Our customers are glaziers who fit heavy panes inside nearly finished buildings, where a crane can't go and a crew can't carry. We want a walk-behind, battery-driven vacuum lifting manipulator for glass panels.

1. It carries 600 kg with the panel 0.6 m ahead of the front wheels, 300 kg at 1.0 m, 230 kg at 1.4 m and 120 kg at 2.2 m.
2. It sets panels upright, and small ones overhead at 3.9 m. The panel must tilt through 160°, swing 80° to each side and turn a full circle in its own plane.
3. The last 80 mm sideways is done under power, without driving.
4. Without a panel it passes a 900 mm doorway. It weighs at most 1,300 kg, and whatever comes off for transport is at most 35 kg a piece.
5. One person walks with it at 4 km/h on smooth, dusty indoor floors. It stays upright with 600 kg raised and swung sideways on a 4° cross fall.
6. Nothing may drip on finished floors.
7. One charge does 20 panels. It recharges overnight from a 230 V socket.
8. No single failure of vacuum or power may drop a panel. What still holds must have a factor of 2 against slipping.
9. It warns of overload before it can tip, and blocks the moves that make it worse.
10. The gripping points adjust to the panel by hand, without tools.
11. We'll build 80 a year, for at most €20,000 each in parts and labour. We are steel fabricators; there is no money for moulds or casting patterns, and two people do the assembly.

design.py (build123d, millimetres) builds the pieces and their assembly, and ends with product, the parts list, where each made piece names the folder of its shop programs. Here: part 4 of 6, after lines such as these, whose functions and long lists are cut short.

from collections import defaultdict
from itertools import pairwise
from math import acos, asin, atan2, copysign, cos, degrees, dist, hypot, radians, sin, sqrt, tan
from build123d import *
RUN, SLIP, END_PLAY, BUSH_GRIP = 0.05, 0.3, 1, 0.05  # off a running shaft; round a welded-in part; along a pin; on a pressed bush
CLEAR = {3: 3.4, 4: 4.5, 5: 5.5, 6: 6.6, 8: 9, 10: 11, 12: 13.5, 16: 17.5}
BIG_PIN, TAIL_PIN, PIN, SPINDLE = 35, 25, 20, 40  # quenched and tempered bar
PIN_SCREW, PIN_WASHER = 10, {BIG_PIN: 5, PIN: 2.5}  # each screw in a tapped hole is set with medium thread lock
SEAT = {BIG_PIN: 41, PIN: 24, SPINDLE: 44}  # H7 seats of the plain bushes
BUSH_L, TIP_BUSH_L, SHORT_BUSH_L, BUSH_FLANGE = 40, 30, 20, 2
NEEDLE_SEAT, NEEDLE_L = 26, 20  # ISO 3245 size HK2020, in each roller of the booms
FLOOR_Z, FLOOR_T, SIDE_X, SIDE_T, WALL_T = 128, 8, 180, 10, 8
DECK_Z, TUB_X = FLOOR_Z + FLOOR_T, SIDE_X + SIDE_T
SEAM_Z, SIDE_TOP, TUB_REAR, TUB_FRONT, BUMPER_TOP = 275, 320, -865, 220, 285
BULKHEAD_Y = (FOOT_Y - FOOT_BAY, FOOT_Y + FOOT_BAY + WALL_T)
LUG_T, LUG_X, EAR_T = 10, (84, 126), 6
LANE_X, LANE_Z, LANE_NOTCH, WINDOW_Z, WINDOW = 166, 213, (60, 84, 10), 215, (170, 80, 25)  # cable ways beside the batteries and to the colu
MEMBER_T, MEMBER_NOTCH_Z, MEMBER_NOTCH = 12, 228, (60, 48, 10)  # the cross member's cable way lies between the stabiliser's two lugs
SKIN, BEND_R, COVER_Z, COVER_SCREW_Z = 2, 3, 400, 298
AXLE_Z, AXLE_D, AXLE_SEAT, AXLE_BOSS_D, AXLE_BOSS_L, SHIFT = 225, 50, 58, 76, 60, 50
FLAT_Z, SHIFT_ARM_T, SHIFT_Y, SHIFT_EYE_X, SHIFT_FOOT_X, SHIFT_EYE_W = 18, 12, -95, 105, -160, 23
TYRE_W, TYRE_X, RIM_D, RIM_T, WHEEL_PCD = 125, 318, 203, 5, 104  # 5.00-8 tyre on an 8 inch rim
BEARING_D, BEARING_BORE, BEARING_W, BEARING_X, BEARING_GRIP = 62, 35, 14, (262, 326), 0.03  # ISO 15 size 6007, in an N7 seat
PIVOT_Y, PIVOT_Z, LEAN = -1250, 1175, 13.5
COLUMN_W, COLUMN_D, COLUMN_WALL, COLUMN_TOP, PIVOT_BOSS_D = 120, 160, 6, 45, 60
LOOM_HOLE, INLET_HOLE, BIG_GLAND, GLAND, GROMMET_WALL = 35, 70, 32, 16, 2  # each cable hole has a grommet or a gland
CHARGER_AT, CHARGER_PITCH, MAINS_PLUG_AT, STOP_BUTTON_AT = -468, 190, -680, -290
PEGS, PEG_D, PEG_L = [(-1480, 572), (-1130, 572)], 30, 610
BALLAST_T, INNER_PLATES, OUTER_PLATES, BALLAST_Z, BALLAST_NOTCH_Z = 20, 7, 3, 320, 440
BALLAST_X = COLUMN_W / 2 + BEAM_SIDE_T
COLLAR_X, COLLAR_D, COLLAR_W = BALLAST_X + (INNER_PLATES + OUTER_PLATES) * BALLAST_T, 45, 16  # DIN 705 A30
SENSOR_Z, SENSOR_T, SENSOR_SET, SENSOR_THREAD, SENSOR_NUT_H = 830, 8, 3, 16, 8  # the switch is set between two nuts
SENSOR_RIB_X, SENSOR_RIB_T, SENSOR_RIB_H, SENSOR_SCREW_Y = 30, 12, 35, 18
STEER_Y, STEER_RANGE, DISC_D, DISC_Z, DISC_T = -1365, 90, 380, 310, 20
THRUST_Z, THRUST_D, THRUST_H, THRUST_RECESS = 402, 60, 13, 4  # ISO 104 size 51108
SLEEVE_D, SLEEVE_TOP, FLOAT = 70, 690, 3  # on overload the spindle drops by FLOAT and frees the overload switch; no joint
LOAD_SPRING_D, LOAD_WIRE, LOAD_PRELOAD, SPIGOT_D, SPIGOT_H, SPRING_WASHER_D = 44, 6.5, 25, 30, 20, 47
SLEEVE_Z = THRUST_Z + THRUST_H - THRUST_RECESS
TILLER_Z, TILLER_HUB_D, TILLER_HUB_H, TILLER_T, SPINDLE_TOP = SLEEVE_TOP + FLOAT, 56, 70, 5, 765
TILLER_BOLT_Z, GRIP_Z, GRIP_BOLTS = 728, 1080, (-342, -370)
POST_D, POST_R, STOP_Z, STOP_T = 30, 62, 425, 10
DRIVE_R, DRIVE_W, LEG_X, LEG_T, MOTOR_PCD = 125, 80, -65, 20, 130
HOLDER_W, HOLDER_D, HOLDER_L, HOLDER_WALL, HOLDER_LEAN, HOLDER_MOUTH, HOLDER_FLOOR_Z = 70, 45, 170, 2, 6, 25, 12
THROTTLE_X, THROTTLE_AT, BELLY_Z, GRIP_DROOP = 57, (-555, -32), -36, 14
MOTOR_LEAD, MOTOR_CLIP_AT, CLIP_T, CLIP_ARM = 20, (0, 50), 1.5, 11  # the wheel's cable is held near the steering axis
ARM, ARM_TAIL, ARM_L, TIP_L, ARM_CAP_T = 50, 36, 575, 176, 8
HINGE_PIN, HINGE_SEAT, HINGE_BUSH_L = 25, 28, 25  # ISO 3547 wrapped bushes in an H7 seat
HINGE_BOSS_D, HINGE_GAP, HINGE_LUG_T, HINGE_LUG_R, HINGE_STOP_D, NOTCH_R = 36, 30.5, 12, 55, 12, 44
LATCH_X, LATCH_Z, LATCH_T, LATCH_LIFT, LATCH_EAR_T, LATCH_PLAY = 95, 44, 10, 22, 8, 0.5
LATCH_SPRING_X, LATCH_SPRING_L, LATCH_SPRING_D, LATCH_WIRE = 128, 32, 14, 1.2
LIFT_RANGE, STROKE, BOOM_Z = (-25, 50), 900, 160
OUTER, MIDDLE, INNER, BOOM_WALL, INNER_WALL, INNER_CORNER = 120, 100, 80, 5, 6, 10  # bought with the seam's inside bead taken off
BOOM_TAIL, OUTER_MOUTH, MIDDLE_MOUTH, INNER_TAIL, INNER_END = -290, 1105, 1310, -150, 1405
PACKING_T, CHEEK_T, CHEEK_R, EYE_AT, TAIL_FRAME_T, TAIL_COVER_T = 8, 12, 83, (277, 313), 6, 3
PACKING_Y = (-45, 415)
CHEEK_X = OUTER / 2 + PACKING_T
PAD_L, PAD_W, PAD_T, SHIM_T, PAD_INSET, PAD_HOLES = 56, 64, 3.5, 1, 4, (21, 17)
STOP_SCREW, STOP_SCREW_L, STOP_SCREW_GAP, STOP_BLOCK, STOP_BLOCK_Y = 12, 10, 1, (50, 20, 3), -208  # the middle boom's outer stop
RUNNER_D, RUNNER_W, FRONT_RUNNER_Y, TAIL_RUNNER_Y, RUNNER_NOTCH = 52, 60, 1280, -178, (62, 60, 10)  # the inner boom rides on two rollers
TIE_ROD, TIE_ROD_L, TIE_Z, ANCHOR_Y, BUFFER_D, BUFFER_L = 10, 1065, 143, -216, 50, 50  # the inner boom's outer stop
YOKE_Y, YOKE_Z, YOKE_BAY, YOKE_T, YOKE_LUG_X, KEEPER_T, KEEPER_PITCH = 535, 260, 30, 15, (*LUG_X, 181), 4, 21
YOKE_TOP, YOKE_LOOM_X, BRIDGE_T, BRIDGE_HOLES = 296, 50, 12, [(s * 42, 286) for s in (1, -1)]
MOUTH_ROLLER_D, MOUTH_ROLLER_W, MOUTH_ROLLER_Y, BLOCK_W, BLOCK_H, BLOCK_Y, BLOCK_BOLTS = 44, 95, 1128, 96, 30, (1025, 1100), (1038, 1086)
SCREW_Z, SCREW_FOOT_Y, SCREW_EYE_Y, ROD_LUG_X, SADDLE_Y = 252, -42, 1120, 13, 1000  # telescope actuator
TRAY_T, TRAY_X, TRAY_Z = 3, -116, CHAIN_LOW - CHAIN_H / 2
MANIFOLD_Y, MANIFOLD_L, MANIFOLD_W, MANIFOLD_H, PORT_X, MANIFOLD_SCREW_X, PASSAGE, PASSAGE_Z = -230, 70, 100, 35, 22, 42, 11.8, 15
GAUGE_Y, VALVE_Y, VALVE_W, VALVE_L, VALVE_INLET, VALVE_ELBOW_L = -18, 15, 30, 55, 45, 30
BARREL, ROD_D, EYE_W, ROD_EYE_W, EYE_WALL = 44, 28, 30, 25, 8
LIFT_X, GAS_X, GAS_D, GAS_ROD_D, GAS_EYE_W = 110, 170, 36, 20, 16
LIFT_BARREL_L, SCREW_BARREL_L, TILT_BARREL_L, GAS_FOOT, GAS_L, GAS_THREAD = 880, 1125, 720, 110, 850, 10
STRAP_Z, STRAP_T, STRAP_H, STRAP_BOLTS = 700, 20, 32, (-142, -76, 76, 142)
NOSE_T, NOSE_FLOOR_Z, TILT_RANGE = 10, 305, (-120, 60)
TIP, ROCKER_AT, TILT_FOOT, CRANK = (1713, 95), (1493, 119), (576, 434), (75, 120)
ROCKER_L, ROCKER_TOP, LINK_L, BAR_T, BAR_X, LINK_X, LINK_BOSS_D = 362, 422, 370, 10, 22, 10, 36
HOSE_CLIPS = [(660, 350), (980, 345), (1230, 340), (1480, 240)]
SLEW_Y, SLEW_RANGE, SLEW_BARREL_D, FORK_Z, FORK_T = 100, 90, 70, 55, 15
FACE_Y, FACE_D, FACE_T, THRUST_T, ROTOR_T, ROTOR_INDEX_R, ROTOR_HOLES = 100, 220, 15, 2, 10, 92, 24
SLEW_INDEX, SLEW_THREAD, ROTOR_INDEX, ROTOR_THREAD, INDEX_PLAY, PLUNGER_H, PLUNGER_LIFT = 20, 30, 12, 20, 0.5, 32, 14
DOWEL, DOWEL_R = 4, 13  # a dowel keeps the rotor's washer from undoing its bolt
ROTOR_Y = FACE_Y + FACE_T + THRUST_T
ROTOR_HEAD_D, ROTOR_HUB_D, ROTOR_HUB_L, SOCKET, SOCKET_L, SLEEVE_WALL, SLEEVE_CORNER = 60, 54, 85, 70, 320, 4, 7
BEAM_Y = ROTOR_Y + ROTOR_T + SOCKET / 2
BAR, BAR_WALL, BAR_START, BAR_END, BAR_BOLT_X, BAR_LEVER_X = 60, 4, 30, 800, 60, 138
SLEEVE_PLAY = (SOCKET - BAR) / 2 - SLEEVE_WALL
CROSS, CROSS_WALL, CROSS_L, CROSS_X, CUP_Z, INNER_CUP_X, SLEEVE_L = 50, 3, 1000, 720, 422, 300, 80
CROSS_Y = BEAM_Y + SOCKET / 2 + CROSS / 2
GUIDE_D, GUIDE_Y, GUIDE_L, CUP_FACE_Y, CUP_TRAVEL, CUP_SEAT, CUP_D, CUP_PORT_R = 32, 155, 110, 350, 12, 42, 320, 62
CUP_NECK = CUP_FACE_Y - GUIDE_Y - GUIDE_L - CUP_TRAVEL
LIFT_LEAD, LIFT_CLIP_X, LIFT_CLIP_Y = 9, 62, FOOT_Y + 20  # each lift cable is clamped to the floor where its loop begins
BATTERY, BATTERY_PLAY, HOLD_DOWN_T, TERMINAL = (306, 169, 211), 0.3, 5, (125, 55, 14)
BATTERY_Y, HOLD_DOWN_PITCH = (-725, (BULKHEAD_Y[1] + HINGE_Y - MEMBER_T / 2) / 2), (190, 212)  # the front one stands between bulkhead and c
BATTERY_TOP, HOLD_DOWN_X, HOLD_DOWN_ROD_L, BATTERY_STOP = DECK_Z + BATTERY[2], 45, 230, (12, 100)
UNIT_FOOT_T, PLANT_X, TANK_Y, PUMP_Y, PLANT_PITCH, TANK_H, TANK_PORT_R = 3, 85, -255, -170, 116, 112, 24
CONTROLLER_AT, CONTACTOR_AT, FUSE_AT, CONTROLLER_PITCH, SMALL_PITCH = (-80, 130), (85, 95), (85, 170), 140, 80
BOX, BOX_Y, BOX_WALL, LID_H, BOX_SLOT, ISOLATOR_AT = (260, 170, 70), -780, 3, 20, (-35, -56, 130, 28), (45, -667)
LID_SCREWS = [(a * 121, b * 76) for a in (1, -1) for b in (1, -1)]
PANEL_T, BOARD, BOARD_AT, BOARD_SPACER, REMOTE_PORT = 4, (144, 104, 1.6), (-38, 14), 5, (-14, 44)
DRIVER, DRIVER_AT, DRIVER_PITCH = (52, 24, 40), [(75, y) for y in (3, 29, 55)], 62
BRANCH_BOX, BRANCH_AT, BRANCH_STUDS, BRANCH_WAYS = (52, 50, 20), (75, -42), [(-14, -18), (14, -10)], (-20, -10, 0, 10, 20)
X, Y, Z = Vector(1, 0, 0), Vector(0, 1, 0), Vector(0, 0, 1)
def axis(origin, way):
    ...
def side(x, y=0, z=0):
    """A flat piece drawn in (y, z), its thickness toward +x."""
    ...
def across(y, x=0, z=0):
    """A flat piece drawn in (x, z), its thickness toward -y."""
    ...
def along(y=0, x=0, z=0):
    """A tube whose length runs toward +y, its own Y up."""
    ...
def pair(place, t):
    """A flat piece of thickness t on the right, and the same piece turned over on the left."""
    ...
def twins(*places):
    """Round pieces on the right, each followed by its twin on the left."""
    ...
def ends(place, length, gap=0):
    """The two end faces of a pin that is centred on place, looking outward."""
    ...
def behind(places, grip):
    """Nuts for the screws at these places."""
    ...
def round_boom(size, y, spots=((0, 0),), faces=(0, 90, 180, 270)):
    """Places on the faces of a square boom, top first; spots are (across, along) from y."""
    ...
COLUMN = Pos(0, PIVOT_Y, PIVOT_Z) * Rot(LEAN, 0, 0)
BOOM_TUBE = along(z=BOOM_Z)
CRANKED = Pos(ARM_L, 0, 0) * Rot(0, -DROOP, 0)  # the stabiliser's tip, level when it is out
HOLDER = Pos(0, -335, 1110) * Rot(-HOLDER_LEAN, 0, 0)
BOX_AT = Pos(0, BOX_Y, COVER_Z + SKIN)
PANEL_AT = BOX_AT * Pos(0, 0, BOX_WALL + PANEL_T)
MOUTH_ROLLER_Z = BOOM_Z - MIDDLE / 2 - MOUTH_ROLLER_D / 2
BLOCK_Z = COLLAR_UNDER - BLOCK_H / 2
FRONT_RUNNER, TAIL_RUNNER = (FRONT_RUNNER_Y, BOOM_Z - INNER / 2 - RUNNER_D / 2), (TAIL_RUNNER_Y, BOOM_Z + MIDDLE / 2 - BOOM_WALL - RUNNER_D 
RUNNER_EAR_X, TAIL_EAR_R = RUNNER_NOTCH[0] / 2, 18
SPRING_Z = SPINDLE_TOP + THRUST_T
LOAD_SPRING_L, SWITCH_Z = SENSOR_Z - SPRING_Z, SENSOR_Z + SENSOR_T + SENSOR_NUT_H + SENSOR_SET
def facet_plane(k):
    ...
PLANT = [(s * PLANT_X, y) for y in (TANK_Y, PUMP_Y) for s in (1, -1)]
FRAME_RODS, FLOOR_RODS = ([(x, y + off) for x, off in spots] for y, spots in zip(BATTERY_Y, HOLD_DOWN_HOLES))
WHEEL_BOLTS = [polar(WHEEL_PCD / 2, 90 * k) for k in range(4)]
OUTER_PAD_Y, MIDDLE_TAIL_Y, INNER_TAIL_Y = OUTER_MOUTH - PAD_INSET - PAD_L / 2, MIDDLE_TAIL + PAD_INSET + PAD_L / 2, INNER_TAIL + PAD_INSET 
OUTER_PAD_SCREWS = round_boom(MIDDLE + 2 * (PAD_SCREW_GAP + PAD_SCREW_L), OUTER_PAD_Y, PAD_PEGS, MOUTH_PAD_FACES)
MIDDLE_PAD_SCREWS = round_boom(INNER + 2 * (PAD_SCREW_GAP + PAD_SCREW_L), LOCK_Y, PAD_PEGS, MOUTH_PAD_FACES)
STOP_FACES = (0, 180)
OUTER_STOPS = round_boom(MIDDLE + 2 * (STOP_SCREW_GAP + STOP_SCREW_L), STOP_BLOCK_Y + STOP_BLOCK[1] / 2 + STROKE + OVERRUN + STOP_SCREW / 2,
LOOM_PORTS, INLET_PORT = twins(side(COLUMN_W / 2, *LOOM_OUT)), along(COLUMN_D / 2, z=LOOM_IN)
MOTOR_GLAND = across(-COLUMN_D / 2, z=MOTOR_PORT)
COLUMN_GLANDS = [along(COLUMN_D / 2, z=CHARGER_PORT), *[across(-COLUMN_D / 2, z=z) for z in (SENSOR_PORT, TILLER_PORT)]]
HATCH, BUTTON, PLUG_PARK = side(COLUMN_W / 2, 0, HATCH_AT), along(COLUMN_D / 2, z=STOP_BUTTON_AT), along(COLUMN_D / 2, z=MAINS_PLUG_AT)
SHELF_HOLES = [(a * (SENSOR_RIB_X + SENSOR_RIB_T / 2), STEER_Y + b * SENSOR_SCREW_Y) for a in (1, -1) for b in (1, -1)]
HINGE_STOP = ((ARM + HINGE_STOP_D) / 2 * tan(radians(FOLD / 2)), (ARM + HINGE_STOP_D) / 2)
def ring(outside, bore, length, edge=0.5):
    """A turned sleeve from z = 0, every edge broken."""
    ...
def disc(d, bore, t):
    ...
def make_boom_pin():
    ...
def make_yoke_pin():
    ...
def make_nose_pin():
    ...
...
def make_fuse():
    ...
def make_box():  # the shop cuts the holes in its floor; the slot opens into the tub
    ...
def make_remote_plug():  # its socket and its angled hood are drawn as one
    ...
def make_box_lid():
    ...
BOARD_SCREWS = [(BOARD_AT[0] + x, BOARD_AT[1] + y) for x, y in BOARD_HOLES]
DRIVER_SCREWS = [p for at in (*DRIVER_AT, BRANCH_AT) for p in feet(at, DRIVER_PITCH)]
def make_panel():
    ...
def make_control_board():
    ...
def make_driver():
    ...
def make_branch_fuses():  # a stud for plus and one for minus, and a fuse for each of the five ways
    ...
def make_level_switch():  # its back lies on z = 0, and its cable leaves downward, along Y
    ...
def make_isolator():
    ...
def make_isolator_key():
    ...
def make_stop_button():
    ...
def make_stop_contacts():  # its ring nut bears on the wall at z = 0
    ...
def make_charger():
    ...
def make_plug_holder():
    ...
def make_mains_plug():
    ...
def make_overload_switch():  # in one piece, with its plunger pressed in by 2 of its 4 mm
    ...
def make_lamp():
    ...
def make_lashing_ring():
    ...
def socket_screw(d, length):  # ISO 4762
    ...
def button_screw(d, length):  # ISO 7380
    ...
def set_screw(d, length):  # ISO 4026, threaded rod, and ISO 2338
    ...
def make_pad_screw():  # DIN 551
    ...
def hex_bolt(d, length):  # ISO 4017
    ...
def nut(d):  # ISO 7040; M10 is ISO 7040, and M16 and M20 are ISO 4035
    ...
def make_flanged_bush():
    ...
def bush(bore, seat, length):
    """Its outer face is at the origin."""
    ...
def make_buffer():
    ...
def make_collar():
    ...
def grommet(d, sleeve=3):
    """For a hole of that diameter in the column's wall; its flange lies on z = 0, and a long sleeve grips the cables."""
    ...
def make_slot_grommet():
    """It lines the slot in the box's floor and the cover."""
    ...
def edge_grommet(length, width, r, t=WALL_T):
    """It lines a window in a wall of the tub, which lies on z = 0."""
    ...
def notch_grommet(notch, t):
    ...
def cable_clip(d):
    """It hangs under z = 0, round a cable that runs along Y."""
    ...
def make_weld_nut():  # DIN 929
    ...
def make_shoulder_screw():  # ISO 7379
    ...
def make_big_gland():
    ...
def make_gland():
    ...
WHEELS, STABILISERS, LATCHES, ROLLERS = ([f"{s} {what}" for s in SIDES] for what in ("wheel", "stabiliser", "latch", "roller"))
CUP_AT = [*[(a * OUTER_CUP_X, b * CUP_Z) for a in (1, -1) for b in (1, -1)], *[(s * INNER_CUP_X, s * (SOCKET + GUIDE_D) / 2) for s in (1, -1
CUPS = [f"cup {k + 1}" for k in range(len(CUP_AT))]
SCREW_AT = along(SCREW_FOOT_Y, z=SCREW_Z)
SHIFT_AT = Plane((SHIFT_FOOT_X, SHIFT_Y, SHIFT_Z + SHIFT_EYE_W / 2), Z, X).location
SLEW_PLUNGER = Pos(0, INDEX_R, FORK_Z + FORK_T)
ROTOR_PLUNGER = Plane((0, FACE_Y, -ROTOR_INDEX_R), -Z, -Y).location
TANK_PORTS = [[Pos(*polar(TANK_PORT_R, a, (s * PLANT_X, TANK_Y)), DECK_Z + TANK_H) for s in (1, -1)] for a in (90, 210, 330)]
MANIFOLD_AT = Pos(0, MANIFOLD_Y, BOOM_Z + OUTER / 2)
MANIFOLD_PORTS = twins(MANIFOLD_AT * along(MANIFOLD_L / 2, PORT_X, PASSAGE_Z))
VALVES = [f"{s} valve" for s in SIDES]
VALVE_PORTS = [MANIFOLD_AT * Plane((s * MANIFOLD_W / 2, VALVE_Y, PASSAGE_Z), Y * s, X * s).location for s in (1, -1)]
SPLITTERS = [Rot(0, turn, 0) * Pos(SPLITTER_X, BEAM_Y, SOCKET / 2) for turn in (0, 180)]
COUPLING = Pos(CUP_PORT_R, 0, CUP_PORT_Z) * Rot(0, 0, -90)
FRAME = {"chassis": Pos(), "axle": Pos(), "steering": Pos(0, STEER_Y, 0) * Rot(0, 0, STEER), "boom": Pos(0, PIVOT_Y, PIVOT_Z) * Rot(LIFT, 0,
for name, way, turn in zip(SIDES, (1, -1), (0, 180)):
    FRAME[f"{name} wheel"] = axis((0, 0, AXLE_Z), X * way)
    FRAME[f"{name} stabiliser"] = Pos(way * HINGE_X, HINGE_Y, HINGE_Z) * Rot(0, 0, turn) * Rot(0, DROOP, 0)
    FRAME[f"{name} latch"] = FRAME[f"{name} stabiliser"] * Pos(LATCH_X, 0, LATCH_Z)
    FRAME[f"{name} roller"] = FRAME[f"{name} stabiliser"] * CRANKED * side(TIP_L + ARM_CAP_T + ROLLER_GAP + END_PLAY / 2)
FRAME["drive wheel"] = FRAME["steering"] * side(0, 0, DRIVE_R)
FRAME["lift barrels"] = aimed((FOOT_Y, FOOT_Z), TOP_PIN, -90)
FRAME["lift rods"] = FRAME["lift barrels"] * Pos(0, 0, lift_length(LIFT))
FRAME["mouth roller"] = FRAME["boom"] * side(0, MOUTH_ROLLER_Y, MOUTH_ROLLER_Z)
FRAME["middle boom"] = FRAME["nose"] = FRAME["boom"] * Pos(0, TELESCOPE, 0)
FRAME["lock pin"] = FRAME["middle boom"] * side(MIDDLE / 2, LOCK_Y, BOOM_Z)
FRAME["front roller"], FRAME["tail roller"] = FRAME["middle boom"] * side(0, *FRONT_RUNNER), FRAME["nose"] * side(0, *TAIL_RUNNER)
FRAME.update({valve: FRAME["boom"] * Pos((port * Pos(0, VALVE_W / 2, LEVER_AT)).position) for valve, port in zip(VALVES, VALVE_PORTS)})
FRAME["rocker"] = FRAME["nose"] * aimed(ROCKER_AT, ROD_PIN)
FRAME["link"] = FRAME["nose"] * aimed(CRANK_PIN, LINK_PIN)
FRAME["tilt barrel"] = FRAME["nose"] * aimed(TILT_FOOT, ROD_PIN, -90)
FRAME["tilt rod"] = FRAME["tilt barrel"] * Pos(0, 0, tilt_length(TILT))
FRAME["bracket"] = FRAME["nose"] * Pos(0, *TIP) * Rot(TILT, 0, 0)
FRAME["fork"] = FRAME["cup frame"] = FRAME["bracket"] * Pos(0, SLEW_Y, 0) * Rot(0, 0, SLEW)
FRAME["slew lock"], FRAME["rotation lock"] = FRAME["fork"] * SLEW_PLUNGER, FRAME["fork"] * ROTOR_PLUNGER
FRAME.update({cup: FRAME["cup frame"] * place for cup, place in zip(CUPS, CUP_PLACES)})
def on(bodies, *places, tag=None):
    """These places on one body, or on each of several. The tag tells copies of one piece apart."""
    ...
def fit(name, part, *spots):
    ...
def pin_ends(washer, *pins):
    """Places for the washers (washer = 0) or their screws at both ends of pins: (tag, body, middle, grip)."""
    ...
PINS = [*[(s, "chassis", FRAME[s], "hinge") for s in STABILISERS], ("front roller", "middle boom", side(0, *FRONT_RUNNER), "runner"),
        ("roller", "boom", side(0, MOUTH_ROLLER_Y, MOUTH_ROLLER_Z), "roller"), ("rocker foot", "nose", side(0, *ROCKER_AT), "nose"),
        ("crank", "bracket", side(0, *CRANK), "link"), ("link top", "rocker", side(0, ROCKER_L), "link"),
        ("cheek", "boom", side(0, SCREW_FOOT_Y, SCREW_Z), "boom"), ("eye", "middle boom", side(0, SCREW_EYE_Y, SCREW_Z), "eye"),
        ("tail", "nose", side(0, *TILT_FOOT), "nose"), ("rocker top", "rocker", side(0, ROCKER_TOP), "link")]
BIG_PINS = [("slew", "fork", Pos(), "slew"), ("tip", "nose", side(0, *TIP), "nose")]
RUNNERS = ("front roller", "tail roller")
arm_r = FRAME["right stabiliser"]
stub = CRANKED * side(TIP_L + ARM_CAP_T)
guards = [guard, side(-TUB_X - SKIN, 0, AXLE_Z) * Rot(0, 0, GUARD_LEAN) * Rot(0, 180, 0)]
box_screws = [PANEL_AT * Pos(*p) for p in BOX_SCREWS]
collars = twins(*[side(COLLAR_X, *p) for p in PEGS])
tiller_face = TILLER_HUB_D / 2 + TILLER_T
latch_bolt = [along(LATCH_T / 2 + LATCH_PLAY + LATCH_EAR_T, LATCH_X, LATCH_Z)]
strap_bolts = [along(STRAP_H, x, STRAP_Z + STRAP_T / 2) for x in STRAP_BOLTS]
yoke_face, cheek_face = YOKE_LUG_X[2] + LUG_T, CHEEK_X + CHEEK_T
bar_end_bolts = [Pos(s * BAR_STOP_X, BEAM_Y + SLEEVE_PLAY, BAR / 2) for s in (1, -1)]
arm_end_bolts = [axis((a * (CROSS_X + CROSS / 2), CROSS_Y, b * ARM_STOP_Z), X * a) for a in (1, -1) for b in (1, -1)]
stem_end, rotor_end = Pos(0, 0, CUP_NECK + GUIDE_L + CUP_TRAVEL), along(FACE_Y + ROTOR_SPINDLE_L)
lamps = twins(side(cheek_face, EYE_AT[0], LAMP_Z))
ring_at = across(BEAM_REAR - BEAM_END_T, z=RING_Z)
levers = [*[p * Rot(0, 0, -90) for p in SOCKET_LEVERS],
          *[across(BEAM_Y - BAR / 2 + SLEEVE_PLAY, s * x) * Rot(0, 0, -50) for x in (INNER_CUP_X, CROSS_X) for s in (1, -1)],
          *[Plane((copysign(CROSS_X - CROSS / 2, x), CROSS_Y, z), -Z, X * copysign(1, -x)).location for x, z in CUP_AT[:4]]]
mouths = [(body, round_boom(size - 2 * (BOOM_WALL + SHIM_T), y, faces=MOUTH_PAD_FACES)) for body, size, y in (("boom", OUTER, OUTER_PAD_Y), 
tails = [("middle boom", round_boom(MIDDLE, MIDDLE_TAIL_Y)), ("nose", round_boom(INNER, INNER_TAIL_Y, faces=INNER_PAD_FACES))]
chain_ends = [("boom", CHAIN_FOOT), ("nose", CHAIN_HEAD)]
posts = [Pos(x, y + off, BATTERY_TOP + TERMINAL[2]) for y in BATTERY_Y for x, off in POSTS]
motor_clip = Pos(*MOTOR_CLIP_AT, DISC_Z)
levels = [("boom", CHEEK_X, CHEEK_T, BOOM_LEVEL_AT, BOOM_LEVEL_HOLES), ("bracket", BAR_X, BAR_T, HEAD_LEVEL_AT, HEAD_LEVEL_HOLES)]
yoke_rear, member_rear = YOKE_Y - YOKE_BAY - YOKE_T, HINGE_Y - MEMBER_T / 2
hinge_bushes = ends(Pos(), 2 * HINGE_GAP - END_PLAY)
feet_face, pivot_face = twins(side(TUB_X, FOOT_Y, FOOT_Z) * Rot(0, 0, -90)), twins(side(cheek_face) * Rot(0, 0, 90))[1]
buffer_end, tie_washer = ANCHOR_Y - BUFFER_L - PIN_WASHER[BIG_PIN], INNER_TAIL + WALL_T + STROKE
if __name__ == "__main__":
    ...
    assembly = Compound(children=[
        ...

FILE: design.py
        *fit("Steering stop", make_steering_stop(), on("chassis", Pos(0, STEER_Y, STOP_Z))),  # Steering stop
        *fit("Sensor shelf", make_sensor_shelf(), on("chassis", Pos(0, 0, SENSOR_Z))),  # Sensor shelf
        *fit("Sensor rib", make_sensor_rib(), on("chassis", *pair(side(SENSOR_RIB_X), SENSOR_RIB_T))),  # Sensor rib
        *fit("Peg", make_peg(), on("chassis", *[side(0, *p) for p in PEGS])),  # Peg
        *fit("Upper hinge lug", make_upper_hinge_lug(), on("chassis", *pair(arm_r * Pos(0, 0, HINGE_GAP), HINGE_LUG_T))),  # Upper hinge lug
        *fit("Lower hinge lug", make_lower_hinge_lug(), on("chassis", *pair(arm_r * Pos(0, 0, -HINGE_GAP - HINGE_LUG_T), HINGE_LUG_T))),  # Lower hinge lug
        *fit("Hinge stop", make_hinge_stop(), on("chassis", *twins(arm_r * Pos(*HINGE_STOP)))),  # Hinge stop
        *fit("Lashing eye", make_lashing_eye(), on("chassis", *twins(arm_r * Pos(-38, 0, HINGE_GAP + HINGE_LUG_T) * Rot(0, 0, 90)))),  # Lashing eye
        *fit("Bumper", make_bumper(), on("chassis", across(TUB_FRONT + SIDE_T + KEEPER_T))),  # Bumper
        *fit("Inner ballast", make_inner_ballast(), *[on("chassis", *pair(side(BALLAST_X + k * BALLAST_T), BALLAST_T)) for k in range(INNER_PLATES)]),  # Inner ballast
        *fit("Outer ballast", make_outer_ballast(), *[on("chassis", *pair(side(BALLAST_X + (INNER_PLATES + k) * BALLAST_T), BALLAST_T)) for k in range(OUTER_PLATES)]),  # Outer ballast
        *fit("Peg collar", make_collar(), on("chassis", *collars)),  # Peg collar
        *fit("Collar screw", set_screw(8, 8), on("chassis", *[p * along(PEG_D / 2 + 8, z=COLLAR_W / 2) for p in collars])),  # Collar screw
        *fit("Lashing ring", make_lashing_ring(), on("chassis", ring_at)),  # Lashing ring
        *fit("Rear cover", make_rear_cover(), on("chassis")),  # Rear cover
        *fit("Hood", make_hood(), on("chassis")),  # Hood
        *fit("Hood side", make_hood_side(), on("chassis", *pair(side(TUB_X), SKIN))),  # Hood side
        *fit("Rear facet", make_rear_facet(), on("chassis", *pair(facet_plane(0).location, SKIN))),  # Rear facet
        *fit("Top facet", make_top_facet(), on("chassis", *pair(facet_plane(1).location, SKIN))),  # Top facet
        *fit("Front facet", make_front_facet(), on("chassis", *pair(facet_plane(2).location, SKIN))),  # Front facet
        *fit("Mudguard", make_mudguard(), on("chassis", *guards)),  # Mudguard
        *fit("Mudguard flange", make_mudguard_flange(), on("chassis", *guards)),  # Mudguard flange

        *fit("Axle", make_axle(), on("axle", side(0, 0, AXLE_Z))),  # Axle
        *fit("Axle bush", bush(AXLE_D, AXLE_SEAT, BUSH_L), on("chassis", *twins(side(TUB_X, 0, AXLE_Z)))),  # Axle bush
        *fit("Shift arm", make_shift_arm(), on("axle", Pos(0, 0, AXLE_Z + FLAT_Z))),  # Shift arm
        *fit("Shift actuator", make_shift_actuator(), on("chassis", SHIFT_AT)),  # Shift actuator
        *fit("Shift rod", make_shift_rod(), on("axle", SHIFT_AT * Pos(0, 0, SHIFT_EYE_X - SHIFT_FOOT_X))),  # Shift rod
        *fit("Hub", make_hub(), on(WHEELS)),  # Hub
        *fit("Bearing outer ring", make_bearing_outer(), on(WHEELS, *[Pos(0, 0, x) for x in BEARING_X])),  # Bearing outer ring
        *fit("Bearing inner ring", make_bearing_inner(), on("axle", *[FRAME[w] * Pos(0, 0, x) for w in WHEELS for x in BEARING_X])),  # Bearing inner ring
        *fit("Bearing spacer", make_bearing_spacer(), on("axle", *[FRAME[w] * Pos(0, 0, BEARING_X[0] + BEARING_W) for w in WHEELS])),  # Bearing spacer
        *fit("Rim", make_rim(), on(WHEELS, Pos(0, 0, TYRE_X))),  # Rim
        *fit("Tyre", make_tyre(), on(WHEELS, Pos(0, 0, TYRE_X))),  # Tyre
        *fit("Wheel bolt", hex_bolt(12, 20), on(WHEELS, *[Pos(*p, TYRE_X + RIM_T) for p in WHEEL_BOLTS])),  # Wheel bolt

        *fit("Steering plate", make_steering_plate(), on("steering", Pos(0, 0, DISC_Z))),  # Steering plate
        *fit("Steering spindle", make_steering_spindle(), on("steering")),  # Steering spindle
        *fit("Spindle collar", make_spindle_collar(), on("steering", Pos(0, 0, DISC_Z + DISC_T))),  # Spindle collar
        *fit("Steering post", make_steering_post(), on("steering", Pos(0, -POST_R, (DISC_Z + STOP_Z + STOP_T) / 2))),  # Steering post
        *fit("Wheel leg", make_wheel_leg(), on("steering", side(LEG_X - LEG_T, 0, DRIVE_R))),  # Wheel leg
        *fit("Leg rib", make_leg_rib(), on("steering", across(LUG_T / 2, LEG_X - LEG_T, DISC_Z))),  # Leg rib
        *fit("Drive motor", make_drive_motor(), on("steering", side(0, 0, DRIVE_R))),  # Drive motor
        *fit("Motor clip", cable_clip(MOTOR_LEAD), on("steering", motor_clip)),  # Motor clip
        *fit("Drive tyre", make_drive_tyre(), on("drive wheel")),  # Drive tyre
        *fit("Thrust shaft washer", make_thrust_lower(), on("steering", Pos(0, 0, THRUST_Z))),  # Thrust shaft washer
        *fit("Thrust housing washer", make_thrust_upper(), on("chassis", Pos(0, STEER_Y, THRUST_Z + THRUST_H - 4.5))),  # Thrust housing washer
        *fit("Tiller hub", make_tiller_hub(), on("steering", Pos(0, 0, TILLER_Z))),  # Tiller hub
        *fit("Tiller side", make_tiller_side(), on("steering", *pair(side(TILLER_HUB_D / 2), TILLER_T))),  # Tiller side
        *fit("Tiller back", make_tiller_back(), on("steering")),  # Tiller back
        *fit("Tiller front", make_tiller_front(), on("steering")),  # Tiller front
        *fit("Holder", make_holder(), on("steering", HOLDER)),  # Holder
        *fit("Holder floor", make_holder_floor(), on("steering", HOLDER * Pos(0, 0, HOLDER_FLOOR_Z))),  # Holder floor
        *fit("Remote control", make_remote(), on("steering", HOLDER * Pos(0, 0, HOLDER_FLOOR_Z + SKIN))),  # Remote control
        *fit("Tiller head", make_tiller_head(), on("steering", Pos(0, 0, GRIP_Z))),  # Tiller head
        *fit("Belly button", make_belly_button(), on("steering", Pos(0, 0, GRIP_Z + BELLY_Z))),  # Belly button
        *fit("Throttle", make_throttle(), on("steering", *pair(side(THROTTLE_X, THROTTLE_AT[0], GRIP_Z + THROTTLE_AT[1]), 22))),  # Throttle
        *fit("Spring washer", ring(SPRING_WASHER_D, SPIGOT_D + 0.3, THRUST_T, 0), on("steering", Pos(0, 0, SPINDLE_TOP))),  # Spring washer
        *fit("Overload spring", make_overload_spring(), on("chassis", Pos(0, STEER_Y, SPRING_Z))),  # Overload spring
        *fit("Shelf screw", socket_screw(6, 25), on("chassis", *[Pos(*p, SENSOR_Z + SENSOR_T) for p in SHELF_HOLES])),  # Shelf screw
        *fit("Overload switch", make_overload_switch(), on("chassis", Pos(0, STEER_Y, SWITCH_Z))),  # Overload switch
        *fit("Switch nut", nut(SENSOR_THREAD), on("chassis", Pos(0, STEER_Y, SENSOR_Z + SENSOR_T), axis((0, STEER_Y, SENSOR_Z), -Z))),  # Switch nut

        *fit("Stabiliser arm", make_stabiliser_arm(), on(STABILISERS, side(0))),  # Stabiliser arm
        *fit("Stabiliser tip", make_stabiliser_tip(), on(STABILISERS, CRANKED * side(0))),  # Stabiliser tip
        *fit("Stabiliser cap", make_stabiliser_cap(), on(STABILISERS, CRANKED * side(TIP_L))),  # Stabiliser cap
        *fit("Stub axle", make_stub_axle(), on(STABILISERS, stub)),  # Stub axle
        *fit("Hinge boss", make_hinge_boss(), on(STABILISERS, Pos(0, 0, END_PLAY / 2 - HINGE_GAP))),  # Hinge boss
        *fit("Latch ear", make_latch_ear(), on(STABILISERS, *[across(y, LATCH_X, LATCH_Z) for y in (LATCH_T / 2 + LATCH_PLAY + LATCH_EAR_T, -LATCH_T / 2 - LATCH_PLAY)])),  # Latch ear
        *fit("Latch", make_latch(), on(LATCHES, across(LATCH_T / 2))),  # Latch
        *fit("Latch spring", make_latch_spring(), on(STABILISERS, Pos(LATCH_SPRING_X, 0, ARM / 2))),  # Latch spring
        *fit("Spring seat screw", socket_screw(4, 6), on(STABILISERS, Pos(LATCH_SPRING_X, 0, ARM / 2))),  # Spring seat screw
        *fit("Latch bolt", socket_screw(6, 35), on(STABILISERS, *latch_bolt)),  # Latch bolt
        *fit("Roller", make_roller(), on(ROLLERS)),  # Roller
        *fit("Hinge pin", make_hinge_pin(), *[on("chassis", FRAME[s], tag=s) for s in STABILISERS]),  # Hinge pin

        *fit("Outer boom", make_outer_boom(), on("boom", BOOM_TUBE)),  # Outer boom
        *fit("Packing", make_packing(), on("boom", *pair(side(OUTER / 2, sum(PACKING_Y) / 2, BOOM_Z), PACKING_T))),  # Packing
        *fit("Cheek", make_cheek(), on("boom", *pair(side(CHEEK_X), CHEEK_T))),  # Cheek
        *fit("Tail frame", make_tail_frame(), on("boom", across(BOOM_TAIL, z=BOOM_Z))),  # Tail frame
        *fit("Tail cover", make_tail_cover(), on("boom", across(BOOM_TAIL - TAIL_FRAME_T, z=BOOM_Z))),  # Tail cover
        *fit("Yoke plate", make_yoke_plate(), on("boom", across(YOKE_Y - YOKE_BAY), across(YOKE_Y + YOKE_BAY + YOKE_T))),  # Yoke plate
        *fit("Yoke lug", make_yoke_lug(), *[on("boom", *pair(side(x, YOKE_Y, YOKE_Z), LUG_T)) for x in YOKE_LUG_X]),  # Yoke lug
        *fit("Yoke bridge", make_yoke_bridge(), on("boom", across(yoke_rear))),  # Yoke bridge
        *fit("Bridge screw", socket_screw(6, 25), on("boom", *[across(yoke_rear - BRIDGE_T, *p) for p in BRIDGE_HOLES])),  # Bridge screw
        *fit("Mouth collar", make_mouth_collar(), on("boom", *round_boom(OUTER, OUTER_PAD_Y))),  # Mouth collar
        *fit("Roller block", make_roller_block(), on("boom", side(0, sum(BLOCK_Y) / 2, BLOCK_Z))),  # Roller block
        *fit("Roller ear", make_roller_ear(), on("boom", *pair(side(BLOCK_W / 2), LUG_T))),  # Roller ear
        *fit("Mouth roller", make_mouth_roller(), on("mouth roller", Pos(0, 0, -MOUTH_ROLLER_W / 2))),  # Mouth roller
        *fit("Roller pin", make_roller_pin(), on("boom", side(0, MOUTH_ROLLER_Y, MOUTH_ROLLER_Z))),  # Roller pin
        *fit("Boom pin", make_boom_pin(), on("boom", axis((0, 0, 0), -X))),  # Boom pin
        *fit("Boom keeper", make_boom_keeper(), on("boom", pivot_face)),  # Boom keeper
        *fit("Yoke pin", make_yoke_pin(), on("boom", *twins(side((YOKE_LUG_X[0] + yoke_face) / 2, YOKE_Y, YOKE_Z))),
             on("chassis", *[p * Pos(0, 0, (YOKE_LUG_X[0] - yoke_face) / 2) for p in feet_face])),  # Yoke pin
        *fit("Yoke keeper", make_yoke_keeper(), on("boom", *twins(side(yoke_face, YOKE_Y, YOKE_Z))), on("chassis", *feet_face)),  # Yoke keeper
        *fit("Cheek pin", make_cheek_pin(), on("boom", side(0, SCREW_FOOT_Y, SCREW_Z))),  # Cheek pin
        *fit("Cheek spacer", make_cheek_spacer(), on("boom", *twins(side(EYE_W / 2 + END_PLAY / 4, SCREW_FOOT_Y, SCREW_Z)))),  # Cheek spacer
        *fit("Telescope drive", make_screw_drive(), on("boom", SCREW_AT)),  # Telescope drive
        *fit("Telescope barrel", make_screw_barrel(), on("boom", SCREW_AT)),  # Telescope barrel
        *fit("Telescope cap", make_barrel_cap(), on("boom", SCREW_AT * Pos(0, 0, SCREW_BARREL_L))),  # Telescope cap
        *fit("Telescope rod", make_screw_rod(), on("middle boom", along(SCREW_EYE_Y, z=SCREW_Z))),  # Telescope rod
        *fit("Saddle", make_saddle(), on("boom")),  # Saddle
        *fit("Outer tray", make_outer_tray(), on("boom")),  # Outer tray
        *fit("Chain foot", make_chain_foot(), *[on(body, at * Pos(0, 0, -TRAY_T)) for body, at in chain_ends]),  # Chain foot
        *fit("Manifold", make_manifold(), on("boom", MANIFOLD_AT)),  # Manifold
        *fit("Gauge", make_gauge(), on("boom", *[MANIFOLD_AT * Pos(x, GAUGE_Y, MANIFOLD_H) for x in (PORT_X, -PORT_X)])),  # Gauge
        *fit("Alarm switch", make_alarm_switch(), on("boom", *[MANIFOLD_AT * Pos(x, VALVE_Y, MANIFOLD_H) for x in (PORT_X, -PORT_X)])),  # Alarm switch
        *fit("Hand valve", make_valve(), on("boom", *VALVE_PORTS)),  # Hand valve
        *fit("Valve lever", make_valve_lever(), on(VALVES)),  # Valve lever
        *fit("Hose fitting", make_hose_fitting(), on("boom", *MANIFOLD_PORTS), on("chassis", *TANK_PORTS[1])),  # Hose fitting

        *fit("Warning lamp", make_lamp(), on("boom", *lamps)),  # Warning lamp
        *fit("Level switch", make_level_switch(), *[on(body, axis((x, *at), -X)) for body, x, _, at, _ in levels]),  # Level switch
        *fit("Level screw", button_screw(5, 20), *[on(body, *[side(x + t, *p) for p in spots]) for body, x, t, _, spots in levels]),  # Level screw
        *fit("Middle boom", make_middle_boom(), on("middle boom", BOOM_TUBE)),  # Middle boom
        *fit("Rod lug", make_rod_lug(), on("middle boom", *pair(side(ROD_LUG_X), WALL_T))),  # Rod lug
        *fit("Hook lug", make_hook_lug(), on("middle boom", *pair(side(RUNNER_EAR_X), WALL_T))),  # Hook lug
        *fit("Stop block", make_stop_block(), on("middle boom", *round_boom(MIDDLE, STOP_BLOCK_Y, faces=STOP_FACES))),  # Stop block
        *fit("Anchor plate", make_anchor_plate(), on("middle boom", along(ANCHOR_Y, z=BOOM_Z))),  # Anchor plate
        *fit("Tie rod", set_screw(TIE_ROD, TIE_ROD_L), on("middle boom", across(buffer_end - 15, z=TIE_Z))),  # Tie rod
        *fit("Buffer", make_buffer(), on("middle boom", across(ANCHOR_Y, z=TIE_Z))),  # Buffer
        *fit("Extension roller", make_extension_roller(), on(RUNNERS, Pos(0, 0, -RUNNER_W / 2))),  # Extension roller
        *fit("Extension pin", make_extension_pin(), on("middle boom", side(0, *FRONT_RUNNER)), on("nose", side(0, *TAIL_RUNNER))),  # Extension pin
        *fit("Eye pin", make_eye_pin(), on("middle boom", side(0, SCREW_EYE_Y, SCREW_Z))),  # Eye pin
        *fit("Middle tray", make_middle_tray(), on("middle boom")),  # Middle tray
        *fit("Tray skid", make_tray_skid(), on("middle boom")),  # Tray skid
        *fit("Lock pin", make_lock_pin(), on("lock pin")),  # Lock pin
        *fit("Mouth pad", make_mouth_pad(), *[on(body, *[p * Pos(0, 0, -PAD_T) for p in places]) for body, places in mouths]),  # Mouth pad
        *fit("Tail pad", make_tail_pad(), *[on(body, *behind(places, -SHIM_T - PAD_T)) for body, places in tails]),  # Tail pad
        *fit("Pad shim", make_pad_shim(), *[on(body, *places, tag=f"{body} {end}") for end, rings in (("mouth", mouths), ("tail", tails)) for body, places in rings]),  # Pad shim
        *fit("Pad screw", make_pad_screw(), on("boom", *OUTER_PAD_SCREWS), on("middle boom", *MIDDLE_PAD_SCREWS)),  # Pad screw
        *fit("Stop screw", set_screw(STOP_SCREW, STOP_SCREW_L), on("boom", *OUTER_STOPS)),  # Stop screw

        *fit("Lift drive", make_lift_drive(), on("lift barrels", Pos(LIFT_X, 0), Pos(-LIFT_X, 0))),  # Lift drive
        *fit("Lift barrel", make_lift_barrel(), on("lift barrels", Pos(LIFT_X, 0), Pos(-LIFT_X, 0))),  # Lift barrel
        *fit("Lift cap", make_barrel_cap(), on("lift barrels", Pos(LIFT_X, 0, LIFT_BARREL_L), Pos(-LIFT_X, 0, LIFT_BARREL_L))),  # Lift cap
        *fit("Lift rod", make_lift_rod(), on("lift rods", Pos(LIFT_X, 0), Pos(-LIFT_X, 0))),  # Lift rod
        *fit("Gas cylinder", make_gas_cylinder(), on("lift barrels", Pos(GAS_X, 0), Pos(-GAS_X, 0))),  # Gas cylinder
        *fit("Gas eye", make_gas_eye(), on("lift barrels", Pos(GAS_X, 0), Pos(-GAS_X, 0))),  # Gas eye
        *fit("Gas rod", make_gas_rod(), on("lift rods", Pos(GAS_X, 0), Pos(-GAS_X, 0))),  # Gas rod
        *fit("Strap", make_strap(), on("lift barrels", *[Pos(0, 0, STRAP_Z) * Rot(0, 0, turn) for turn in (0, 180)])),  # Strap
        *fit("Strap bolt", socket_screw(6, 75), on("lift barrels", *strap_bolts)),  # Strap bolt

        *fit("Inner boom", make_inner_boom(), on("nose", BOOM_TUBE)),  # Inner boom
        *fit("Diaphragm", make_diaphragm(), on("nose", along(MIDDLE_MOUTH, z=BOOM_Z), across(INNER_END, z=BOOM_Z))),  # Diaphragm
        *fit("Tail plate", make_tail_plate(), on("nose", along(INNER_TAIL, z=BOOM_Z))),  # Tail plate
        *fit("Tail ear", make_tail_ear(), on("nose", *pair(side(RUNNER_EAR_X), WALL_T))),  # Tail ear
        *fit("Ear screw", set_screw(4, 8), on("nose", *twins(across(TAIL_RUNNER_Y - (PIN - RUN) / 2 - 8, RUNNER_EAR_X + WALL_T / 2, TAIL_RUNNER[1])))),  # Ear screw
        *fit("Nose plate", make_nose_plate(), on("nose", *pair(side(INNER / 2), NOSE_T))),  # Nose plate
        *fit("Nose floor", make_nose_floor(), on("nose", Pos(0, 895, NOSE_FLOOR_Z))),  # Nose floor
        *fit("Nose web", make_nose_web(), on("nose", across(MIDDLE_MOUTH + 20, z=BOOM_Z + INNER / 2))),  # Nose web
        *fit("Chain hood", make_chain_hood(), on("nose")),  # Chain hood
        *fit("Hose clip", make_hose_clip(), on("nose", *[side(INNER / 2 + NOSE_T, *p) for p in HOSE_CLIPS])),  # Hose clip
        *fit("Nose pin", make_nose_pin(), on("nose", side(0, *ROCKER_AT))),  # Nose pin
        *fit("Tip pin", make_tip_pin(), on("nose", side(0, *TIP))),  # Tip pin
        *fit("Tail pin", make_tail_pin(), on("nose", side(0, *TILT_FOOT))),  # Tail pin
        *fit("Tail spacer", make_tail_spacer(), on("nose", *twins(side(EYE_W / 2 + END_PLAY / 4, *TILT_FOOT)))),  # Tail spacer
        *fit("Tilt drive", make_tilt_drive(), on("tilt barrel")),  # Tilt drive
        *fit("Tilt barrel", make_tilt_barrel(), on("tilt barrel")),  # Tilt barrel
        *fit("Tilt cap", make_barrel_cap(), on("tilt barrel", Pos(0, 0, TILT_BARREL_L))),  # Tilt cap
        *fit("Tilt rod", make_tilt_rod(), on("tilt rod")),  # Tilt rod
        *fit("Rocker bar", make_rocker_bar(), on("rocker", *pair(side(BAR_X), BAR_T))),  # Rocker bar
        *fit("Rocker spacer", make_rocker_spacer(), on("rocker", *twins(side(ROD_EYE_W / 2 + END_PLAY / 4, ROCKER_TOP)))),  # Rocker spacer
        *fit("Nose boss", make_nose_boss(), on("rocker", side(-NOSE_BOSS_L / 2))),  # Nose boss
        *fit("Tip boss", make_tip_boss(), on("bracket", side(-NOSE_BOSS_L / 2))),  # Tip boss
        *fit("Link plate", make_link_plate(), on("link", *pair(side(LINK_X), BAR_T))),  # Link plate
        *fit("Link boss", make_link_boss(), on("link", side(-LINK_BOSS_L / 2), side(-LINK_BOSS_L / 2, LINK_L))),  # Link boss
        *fit("Link pin", make_link_pin(), on("bracket", side(0, *CRANK)), on("rocker", side(0, ROCKER_L), tag="link top"), on("rocker", side(0, ROCKER_TOP), tag="rocker top")),  # Link pin
        *fit("Bracket plate", make_bracket_plate(), on("bracket", *pair(side(BAR_X), BAR_T))),  # Bracket plate
        *fit("Slew barrel", make_slew_barrel(), on("bracket", Pos(0, SLEW_Y, -SLEW_BARREL_L / 2))),  # Slew barrel
        *fit("Slew sector", make_slew_sector(), on("bracket", Pos(0, SLEW_Y, SECTOR_Z))),  # Slew sector
        *fit("Slew pin", make_slew_pin(), on("fork")),  # Slew pin
        *fit("Upper fork", make_upper_fork(), on("fork", Pos(0, 0, FORK_Z))),  # Upper fork
        *fit("Lower fork", make_lower_fork(), on("fork", Pos(0, 0, -FORK_Z - FORK_T))),  # Lower fork
        *fit("Face disc", make_face_disc(), on("fork", across(FACE_Y + FACE_T))),  # Face disc
        *fit("Rotor spindle", make_rotor_spindle(), on("fork", along(FACE_Y))),  # Rotor spindle
        *fit("Thrust washer", ring(62, SPINDLE + 0.3, THRUST_T, 0), on("fork", along(FACE_Y + FACE_T), along(ROTOR_Y + ROTOR_HUB_L))),  # Thrust washer
        *fit("Rotor washer", make_rotor_washer(), on("fork", rotor_end)),  # Rotor washer
        *fit("Rotor dowel", set_screw(DOWEL, 12), on("fork", rotor_end * Pos(DOWEL_R, 0, EAR_T - 0.1))),  # Rotor dowel
        *fit("Rotor bolt", hex_bolt(16, 35), on("fork", rotor_end * Pos(0, 0, EAR_T))),  # Rotor bolt
        *fit("Plunger body", plunger_body(SLEW_INDEX, SLEW_THREAD), on("fork", SLEW_PLUNGER)),  # Plunger body
        *fit("Plunger pin", plunger_pin(SLEW_INDEX, FORK_Z - SECTOR_Z - 1), on("slew lock")),  # Plunger pin
        *fit("Rotor plunger body", plunger_body(ROTOR_INDEX, ROTOR_THREAD), on("fork", ROTOR_PLUNGER)),  # Rotor plunger body
        *fit("Rotor plunger pin", plunger_pin(ROTOR_INDEX, THRUST_T + ROTOR_T - 1), on("rotation lock")),  # Rotor plunger pin

        *fit("Rotor disc", make_rotor_disc(), on("cup frame", along(ROTOR_Y))),  # Rotor disc
        *fit("Rotor hub", make_rotor_hub(), on("cup frame", along(ROTOR_Y))),  # Rotor hub
        *fit("Socket", make_socket(), on("cup frame", SOCKET_AT)),  # Socket
        *fit("Rotor rib", make_rotor_rib(), on("cup frame", *[Rot(0, turn, 0) * side(-WALL_T / 2, ROTOR_Y + ROTOR_T, SOCKET / 2) for turn in (0, 180)])),  # Rotor rib
        *fit("Main bar", make_main_bar(), on("cup frame", *[axis((0, BEAM_Y + SLEEVE_PLAY, 0), X * s) for s in (1, -1)])),  # Main bar
        *fit("Bar sleeve", make_bar_sleeve(), on("cup frame", *twins(side(INNER_CUP_X, BEAM_Y)), tag="inner"), on("cup frame", *twins(side(CROSS_X, BEAM_Y)), tag="outer")),  # Bar sleeve
        *fit("Cross arm", make_cross_arm(), on("cup frame", *twins(Pos(CROSS_X, CROSS_Y)))),  # Cross arm
        *fit("Cup sleeve", make_cup_sleeve(), on("cup frame", *[Pos(copysign(CROSS_X - SLEEVE_PLAY, x), CROSS_Y, z) * Rot(0, 0, 180 * (x < 0)) for x, z in CUP_AT[:4]])),  # Cup sleeve
        *fit("Stem guide", make_stem_guide(), on("cup frame", *[along(GUIDE_Y, x, z) for x, z in CUP_AT])),  # Stem guide
        *fit("Clamp lever", make_clamp_lever(), on("cup frame", *levers)),  # Clamp lever
        *fit("Weld nut", make_weld_nut(), on("cup frame", *[p * Pos(0, 0, LEVER_REACH) for p in levers])),  # Weld nut
        *fit("Bar bolt", make_shoulder_screw(), on("cup frame", *BAR_BOLTS)),  # Bar bolt
        *fit("Bar end bolt", socket_screw(6, 70), on("cup frame", *bar_end_bolts)),  # Bar end bolt
        *fit("Arm end bolt", socket_screw(6, 60), on("cup frame", *arm_end_bolts)),  # Arm end bolt
        *fit("Bar spacer", ring(10, CLEAR[6], BAR - 2 * BAR_WALL, 0), on("cup frame", *[p * Pos(0, 0, BAR_WALL - BAR) for p in bar_end_bolts])),  # Bar spacer
        *fit("Arm spacer", ring(10, CLEAR[6], CROSS - 2 * CROSS_WALL, 0), on("cup frame", *[p * Pos(0, 0, CROSS_WALL - CROSS) for p in arm_end_bolts])),  # Arm spacer
        *fit("Bar plug", make_bar_plug(), on("cup frame", *twins(side(BAR_END, BEAM_Y + SLEEVE_PLAY)))),  # Bar plug
        *fit("Arm plug", make_arm_plug(), on("cup frame", *twins(*ends(Pos(CROSS_X, CROSS_Y), CROSS_L)))),  # Arm plug
        *fit("Splitter", make_splitter(), on("cup frame", *SPLITTERS)),  # Splitter
        *fit("Splitter screw", socket_screw(4, 25), on("cup frame", *SPLITTER_SCREWS)),  # Splitter screw
        *fit("Cup plate", make_cup_plate(), on(CUPS)),  # Cup plate
        *fit("Cup seal", make_cup_seal(), on(CUPS)),  # Cup seal
        *fit("Cup coupling", make_cup_coupling(), on(CUPS, COUPLING)),  # Cup coupling
        *fit("Stem", make_stem(), on(CUPS, Pos(0, 0, CUP_NECK))),  # Stem
        *fit("Cup spring", make_cup_spring(), on(CUPS, Pos(0, 0, CUP_SEAT))),  # Cup spring

        *fit("Battery frame", make_battery_frame(), on("chassis", Pos(0, BATTERY_Y[0], DECK_Z))),  # Battery frame
        *fit("Battery stop", make_battery_stop(), on("chassis", *twins(Pos((BATTERY[0] + BATTERY_STOP[0]) / 2 + BATTERY_PLAY, BATTERY_Y[1], DECK_Z)))),  # Battery stop
        *fit("Battery", make_battery(), on("chassis", *[Pos(0, y, DECK_Z) for y in BATTERY_Y])),  # Battery
        *fit("Terminal fuse", make_terminal_fuse(), on("chassis", posts[0])),  # Terminal fuse
        *fit("Cable lug", disc(18, 8.4, UNIT_FOOT_T), on("chassis", *posts[1:])),  # Cable lug
        *fit("Hold down", make_hold_down(), on("chassis", *[Pos(0, y, BATTERY_TOP) for y in BATTERY_Y])),  # Hold down
        *fit("Hold down rod", set_screw(6, HOLD_DOWN_ROD_L), on("chassis", *[Pos(*p, z + HOLD_DOWN_ROD_L) for z, rods in ((DECK_Z + 0.5, FRAME_RODS), (FLOOR_Z + 1.5, FLOOR_RODS)) for p in rods])),  # Hold down rod
        *fit("Vacuum tank", make_tank(), on("chassis", *[Pos(*p, DECK_Z) for p in PLANT[:2]])),  # Vacuum tank
        *fit("Vacuum pump", make_pump(), on("chassis", *[Pos(*p, DECK_Z) for p in PLANT[2:]])),  # Vacuum pump
        *fit("Check valve", make_filter(), on("chassis", *TANK_PORTS[0])),  # Check valve
        *fit("Vacuum switch", make_vacuum_switch(), on("chassis", *TANK_PORTS[2])),  # Vacuum switch
        *fit("Traction controller", make_controller(), on("chassis", Pos(*CONTROLLER_AT, DECK_Z))),  # Traction controller
        *fit("Contactor", make_contactor(), on("chassis", Pos(*CONTACTOR_AT, DECK_Z))),  # Contactor
        *fit("Main fuse", make_fuse(), on("chassis", Pos(*FUSE_AT, DECK_Z))),  # Main fuse
        *fit("Lift clip", cable_clip(LIFT_LEAD), on("chassis", *twins(Plane((LIFT_CLIP_X, LIFT_CLIP_Y, DECK_Z), -Y, -Z).location))),  # Lift clip
        *fit("Control box", make_box(), on("chassis", BOX_AT)),  # Control box
        *fit("Box lid", make_box_lid(), on("chassis", BOX_AT * Pos(0, 0, BOX[2]))),  # Box lid
        *fit("Remote plug", make_remote_plug(), on("chassis", BOX_AT * side(BOX[0] / 2, *REMOTE_PORT))),  # Remote plug
        *fit("Gland", make_gland(), on("chassis", *[COLUMN * p for p in COLUMN_GLANDS], tag="column"), on("steering", axis((-tiller_face, *TILLER_PORT_AT), -X))),  # Gland
        *fit("Slot grommet", make_slot_grommet(), on("chassis", BOX_AT * Pos(*BOX_SLOT[:2]))),  # Slot grommet
        *fit("Panel", make_panel(), on("chassis", PANEL_AT * Pos(0, 0, -PANEL_T))),  # Panel
        *fit("Board spacer", ring(6, 3.2, BOARD_SPACER, 0), on("chassis", *[PANEL_AT * Pos(*p) for p in BOARD_SCREWS])),  # Board spacer
        *fit("Control board", make_control_board(), on("chassis", PANEL_AT * Pos(*BOARD_AT, BOARD_SPACER))),  # Control board
        *fit("Board screw", socket_screw(3, 10), on("chassis", *[PANEL_AT * Pos(*p, BOARD_SPACER + BOARD[2]) for p in BOARD_SCREWS])),  # Board screw
        *fit("Motor driver", make_driver(), on("chassis", *[PANEL_AT * Pos(*p) for p in DRIVER_AT[::2]])),  # Motor driver
        *fit("Lift controller", make_driver(), on("chassis", PANEL_AT * Pos(*DRIVER_AT[1]))),  # Lift controller
        *fit("Branch fuses", make_branch_fuses(), on("chassis", PANEL_AT * Pos(*BRANCH_AT))),  # Branch fuses
        *fit("Driver screw", socket_screw(3, 6), on("chassis", *[PANEL_AT * Pos(*p, UNIT_FOOT_T) for p in DRIVER_SCREWS])),  # Driver screw
        *fit("Box screw", button_screw(5, 16), on("chassis", *box_screws)),  # Box screw
        *fit("Lid screw", socket_screw(4, 30), on("chassis", *[BOX_AT * Pos(*p, BOX[2] + LID_H) for p in LID_SCREWS])),  # Lid screw
        *fit("Isolator", make_isolator(), on("chassis", Pos(*ISOLATOR_AT, COVER_Z + SKIN))),  # Isolator
        *fit("Isolator nut", nut(20), on("chassis", Pos(*ISOLATOR_AT, COVER_Z + SKIN))),  # Isolator nut
        *fit("Isolator key", make_isolator_key(), on("chassis", Pos(*ISOLATOR_AT, COVER_Z + SKIN + 22))),  # Isolator key
        *fit("Charger", make_charger(), on("chassis", COLUMN * along(COLUMN_D / 2, z=CHARGER_AT) * Rot(0, 0, 90))),  # Charger
        *fit("Plug holder", make_plug_holder(), on("chassis", COLUMN * PLUG_PARK)),  # Plug holder
        *fit("Mains plug", make_mains_plug(), on("chassis", COLUMN * PLUG_PARK)),  # Mains plug
        *fit("Loom grommet", grommet(LOOM_HOLE, 16), on("chassis", *[COLUMN * p for p in LOOM_PORTS])),  # Loom grommet
        *fit("Inlet grommet", grommet(INLET_HOLE), on("chassis", COLUMN * INLET_PORT)),  # Inlet grommet
        *fit("Window grommet", edge_grommet(*WINDOW), on("chassis", along(TUB_REAR, z=WINDOW_Z))),  # Window grommet
        *fit("Lane grommet", notch_grommet(LANE_NOTCH, WALL_T), on("chassis", *twins(*[across(y, SIDE_X, LANE_Z) for y in BULKHEAD_Y]))),  # Lane grommet
        *fit("Member grommet", notch_grommet(MEMBER_NOTCH, MEMBER_T), on("chassis", *twins(along(member_rear, -SIDE_X, MEMBER_NOTCH_Z)))),  # Member grommet
        *fit("Motor gland", make_big_gland(), on("chassis", COLUMN * MOTOR_GLAND)),  # Motor gland
        *fit("Stop button", make_stop_button(), on("chassis", COLUMN * BUTTON)),  # Stop button
        *fit("Stop contacts", make_stop_contacts(), on("chassis", COLUMN * behind([BUTTON], COLUMN_WALL)[0])),  # Stop contacts
        *fit("Hatch", make_hatch(), on("chassis", COLUMN * HATCH)),  # Hatch

        *fit("Flanged bush", make_flanged_bush(), on("chassis", *ends(side(0, PIVOT_Y, PIVOT_Z), PIVOT_BOSS_L, BUSH_FLANGE)),
             on("bracket", *ends(Pos(0, SLEW_Y), SLEW_BARREL_L, BUSH_FLANGE))),  # Flanged bush
        *fit("Spindle bush", bush(SPINDLE, SEAT[SPINDLE], BUSH_L), on("chassis", Pos(0, STEER_Y, SLEEVE_TOP), axis((0, STEER_Y, SLEEVE_Z + THRUST_RECESS), -Z)),
             on("cup frame", *ends(along(ROTOR_Y + ROTOR_HUB_L / 2), ROTOR_HUB_L))),  # Spindle bush
        *fit("Hinge bush", bush(HINGE_PIN, HINGE_SEAT, HINGE_BUSH_L), on(STABILISERS, *hinge_bushes)),  # Hinge bush
        *fit("Pin bush", bush(PIN, SEAT[PIN], SHORT_BUSH_L), on("rocker", *ends(side(0), NOSE_BOSS_L)),
             on("link", *ends(side(0), LINK_BOSS_L), *ends(side(0, LINK_L), LINK_BOSS_L))),  # Pin bush
        *fit("Tip bush", bush(BIG_PIN, SEAT[BIG_PIN], TIP_BUSH_L), on("bracket", *ends(side(0), NOSE_BOSS_L))),  # Tip bush
        *fit("Needle bearing", bush(PIN, NEEDLE_SEAT, NEEDLE_L), on("mouth roller", *ends(Pos(), MOUTH_ROLLER_W)), on(RUNNERS, *ends(Pos(), RUNNER_W))),  # Needle bearing
        *fit("End washer", make_end_washer(), pin_ends(0, *BIG_PINS), on("axle", *twins(side(BEARING_X[1] + BEARING_W, 0, AXLE_Z))),
             on("middle boom", across(ANCHOR_Y - BUFFER_L, z=TIE_Z), tag="buffer")),  # End washer
        *fit("Washer M10", disc(30, 10.5, PIN_WASHER[PIN]), pin_ends(0, *PINS), on(STABILISERS, stub * Pos(0, 0, STUB_L), tag="stub"), on(CUPS, stem_end, tag="stem"),
             on("middle boom", along(tie_washer, z=TIE_Z), tag="tie rod")),  # Washer M10

        *fit("Screw M10", button_screw(10, 20), pin_ends(PIN_WASHER[PIN], *PINS), pin_ends(PIN_WASHER[BIG_PIN], *BIG_PINS),
             on(STABILISERS, stub * Pos(0, 0, STUB_L + PIN_WASHER[PIN]), tag="stub"), on(CUPS, stem_end * Pos(0, 0, PIN_WASHER[PIN]), tag="stem"),
             on("axle", *twins(side(BEARING_X[1] + BEARING_W + PIN_WASHER[BIG_PIN], 0, AXLE_Z))), on("boom", pivot_face * Pos(0, 0, KEEPER_T), tag="pivot"),
             on("boom", *twins(side(yoke_face + KEEPER_T, YOKE_Y, YOKE_Z)), tag="yoke"), on("chassis", *[p * Pos(0, 0, KEEPER_T) for p in feet_face], tag="foot")),  # Screw M10
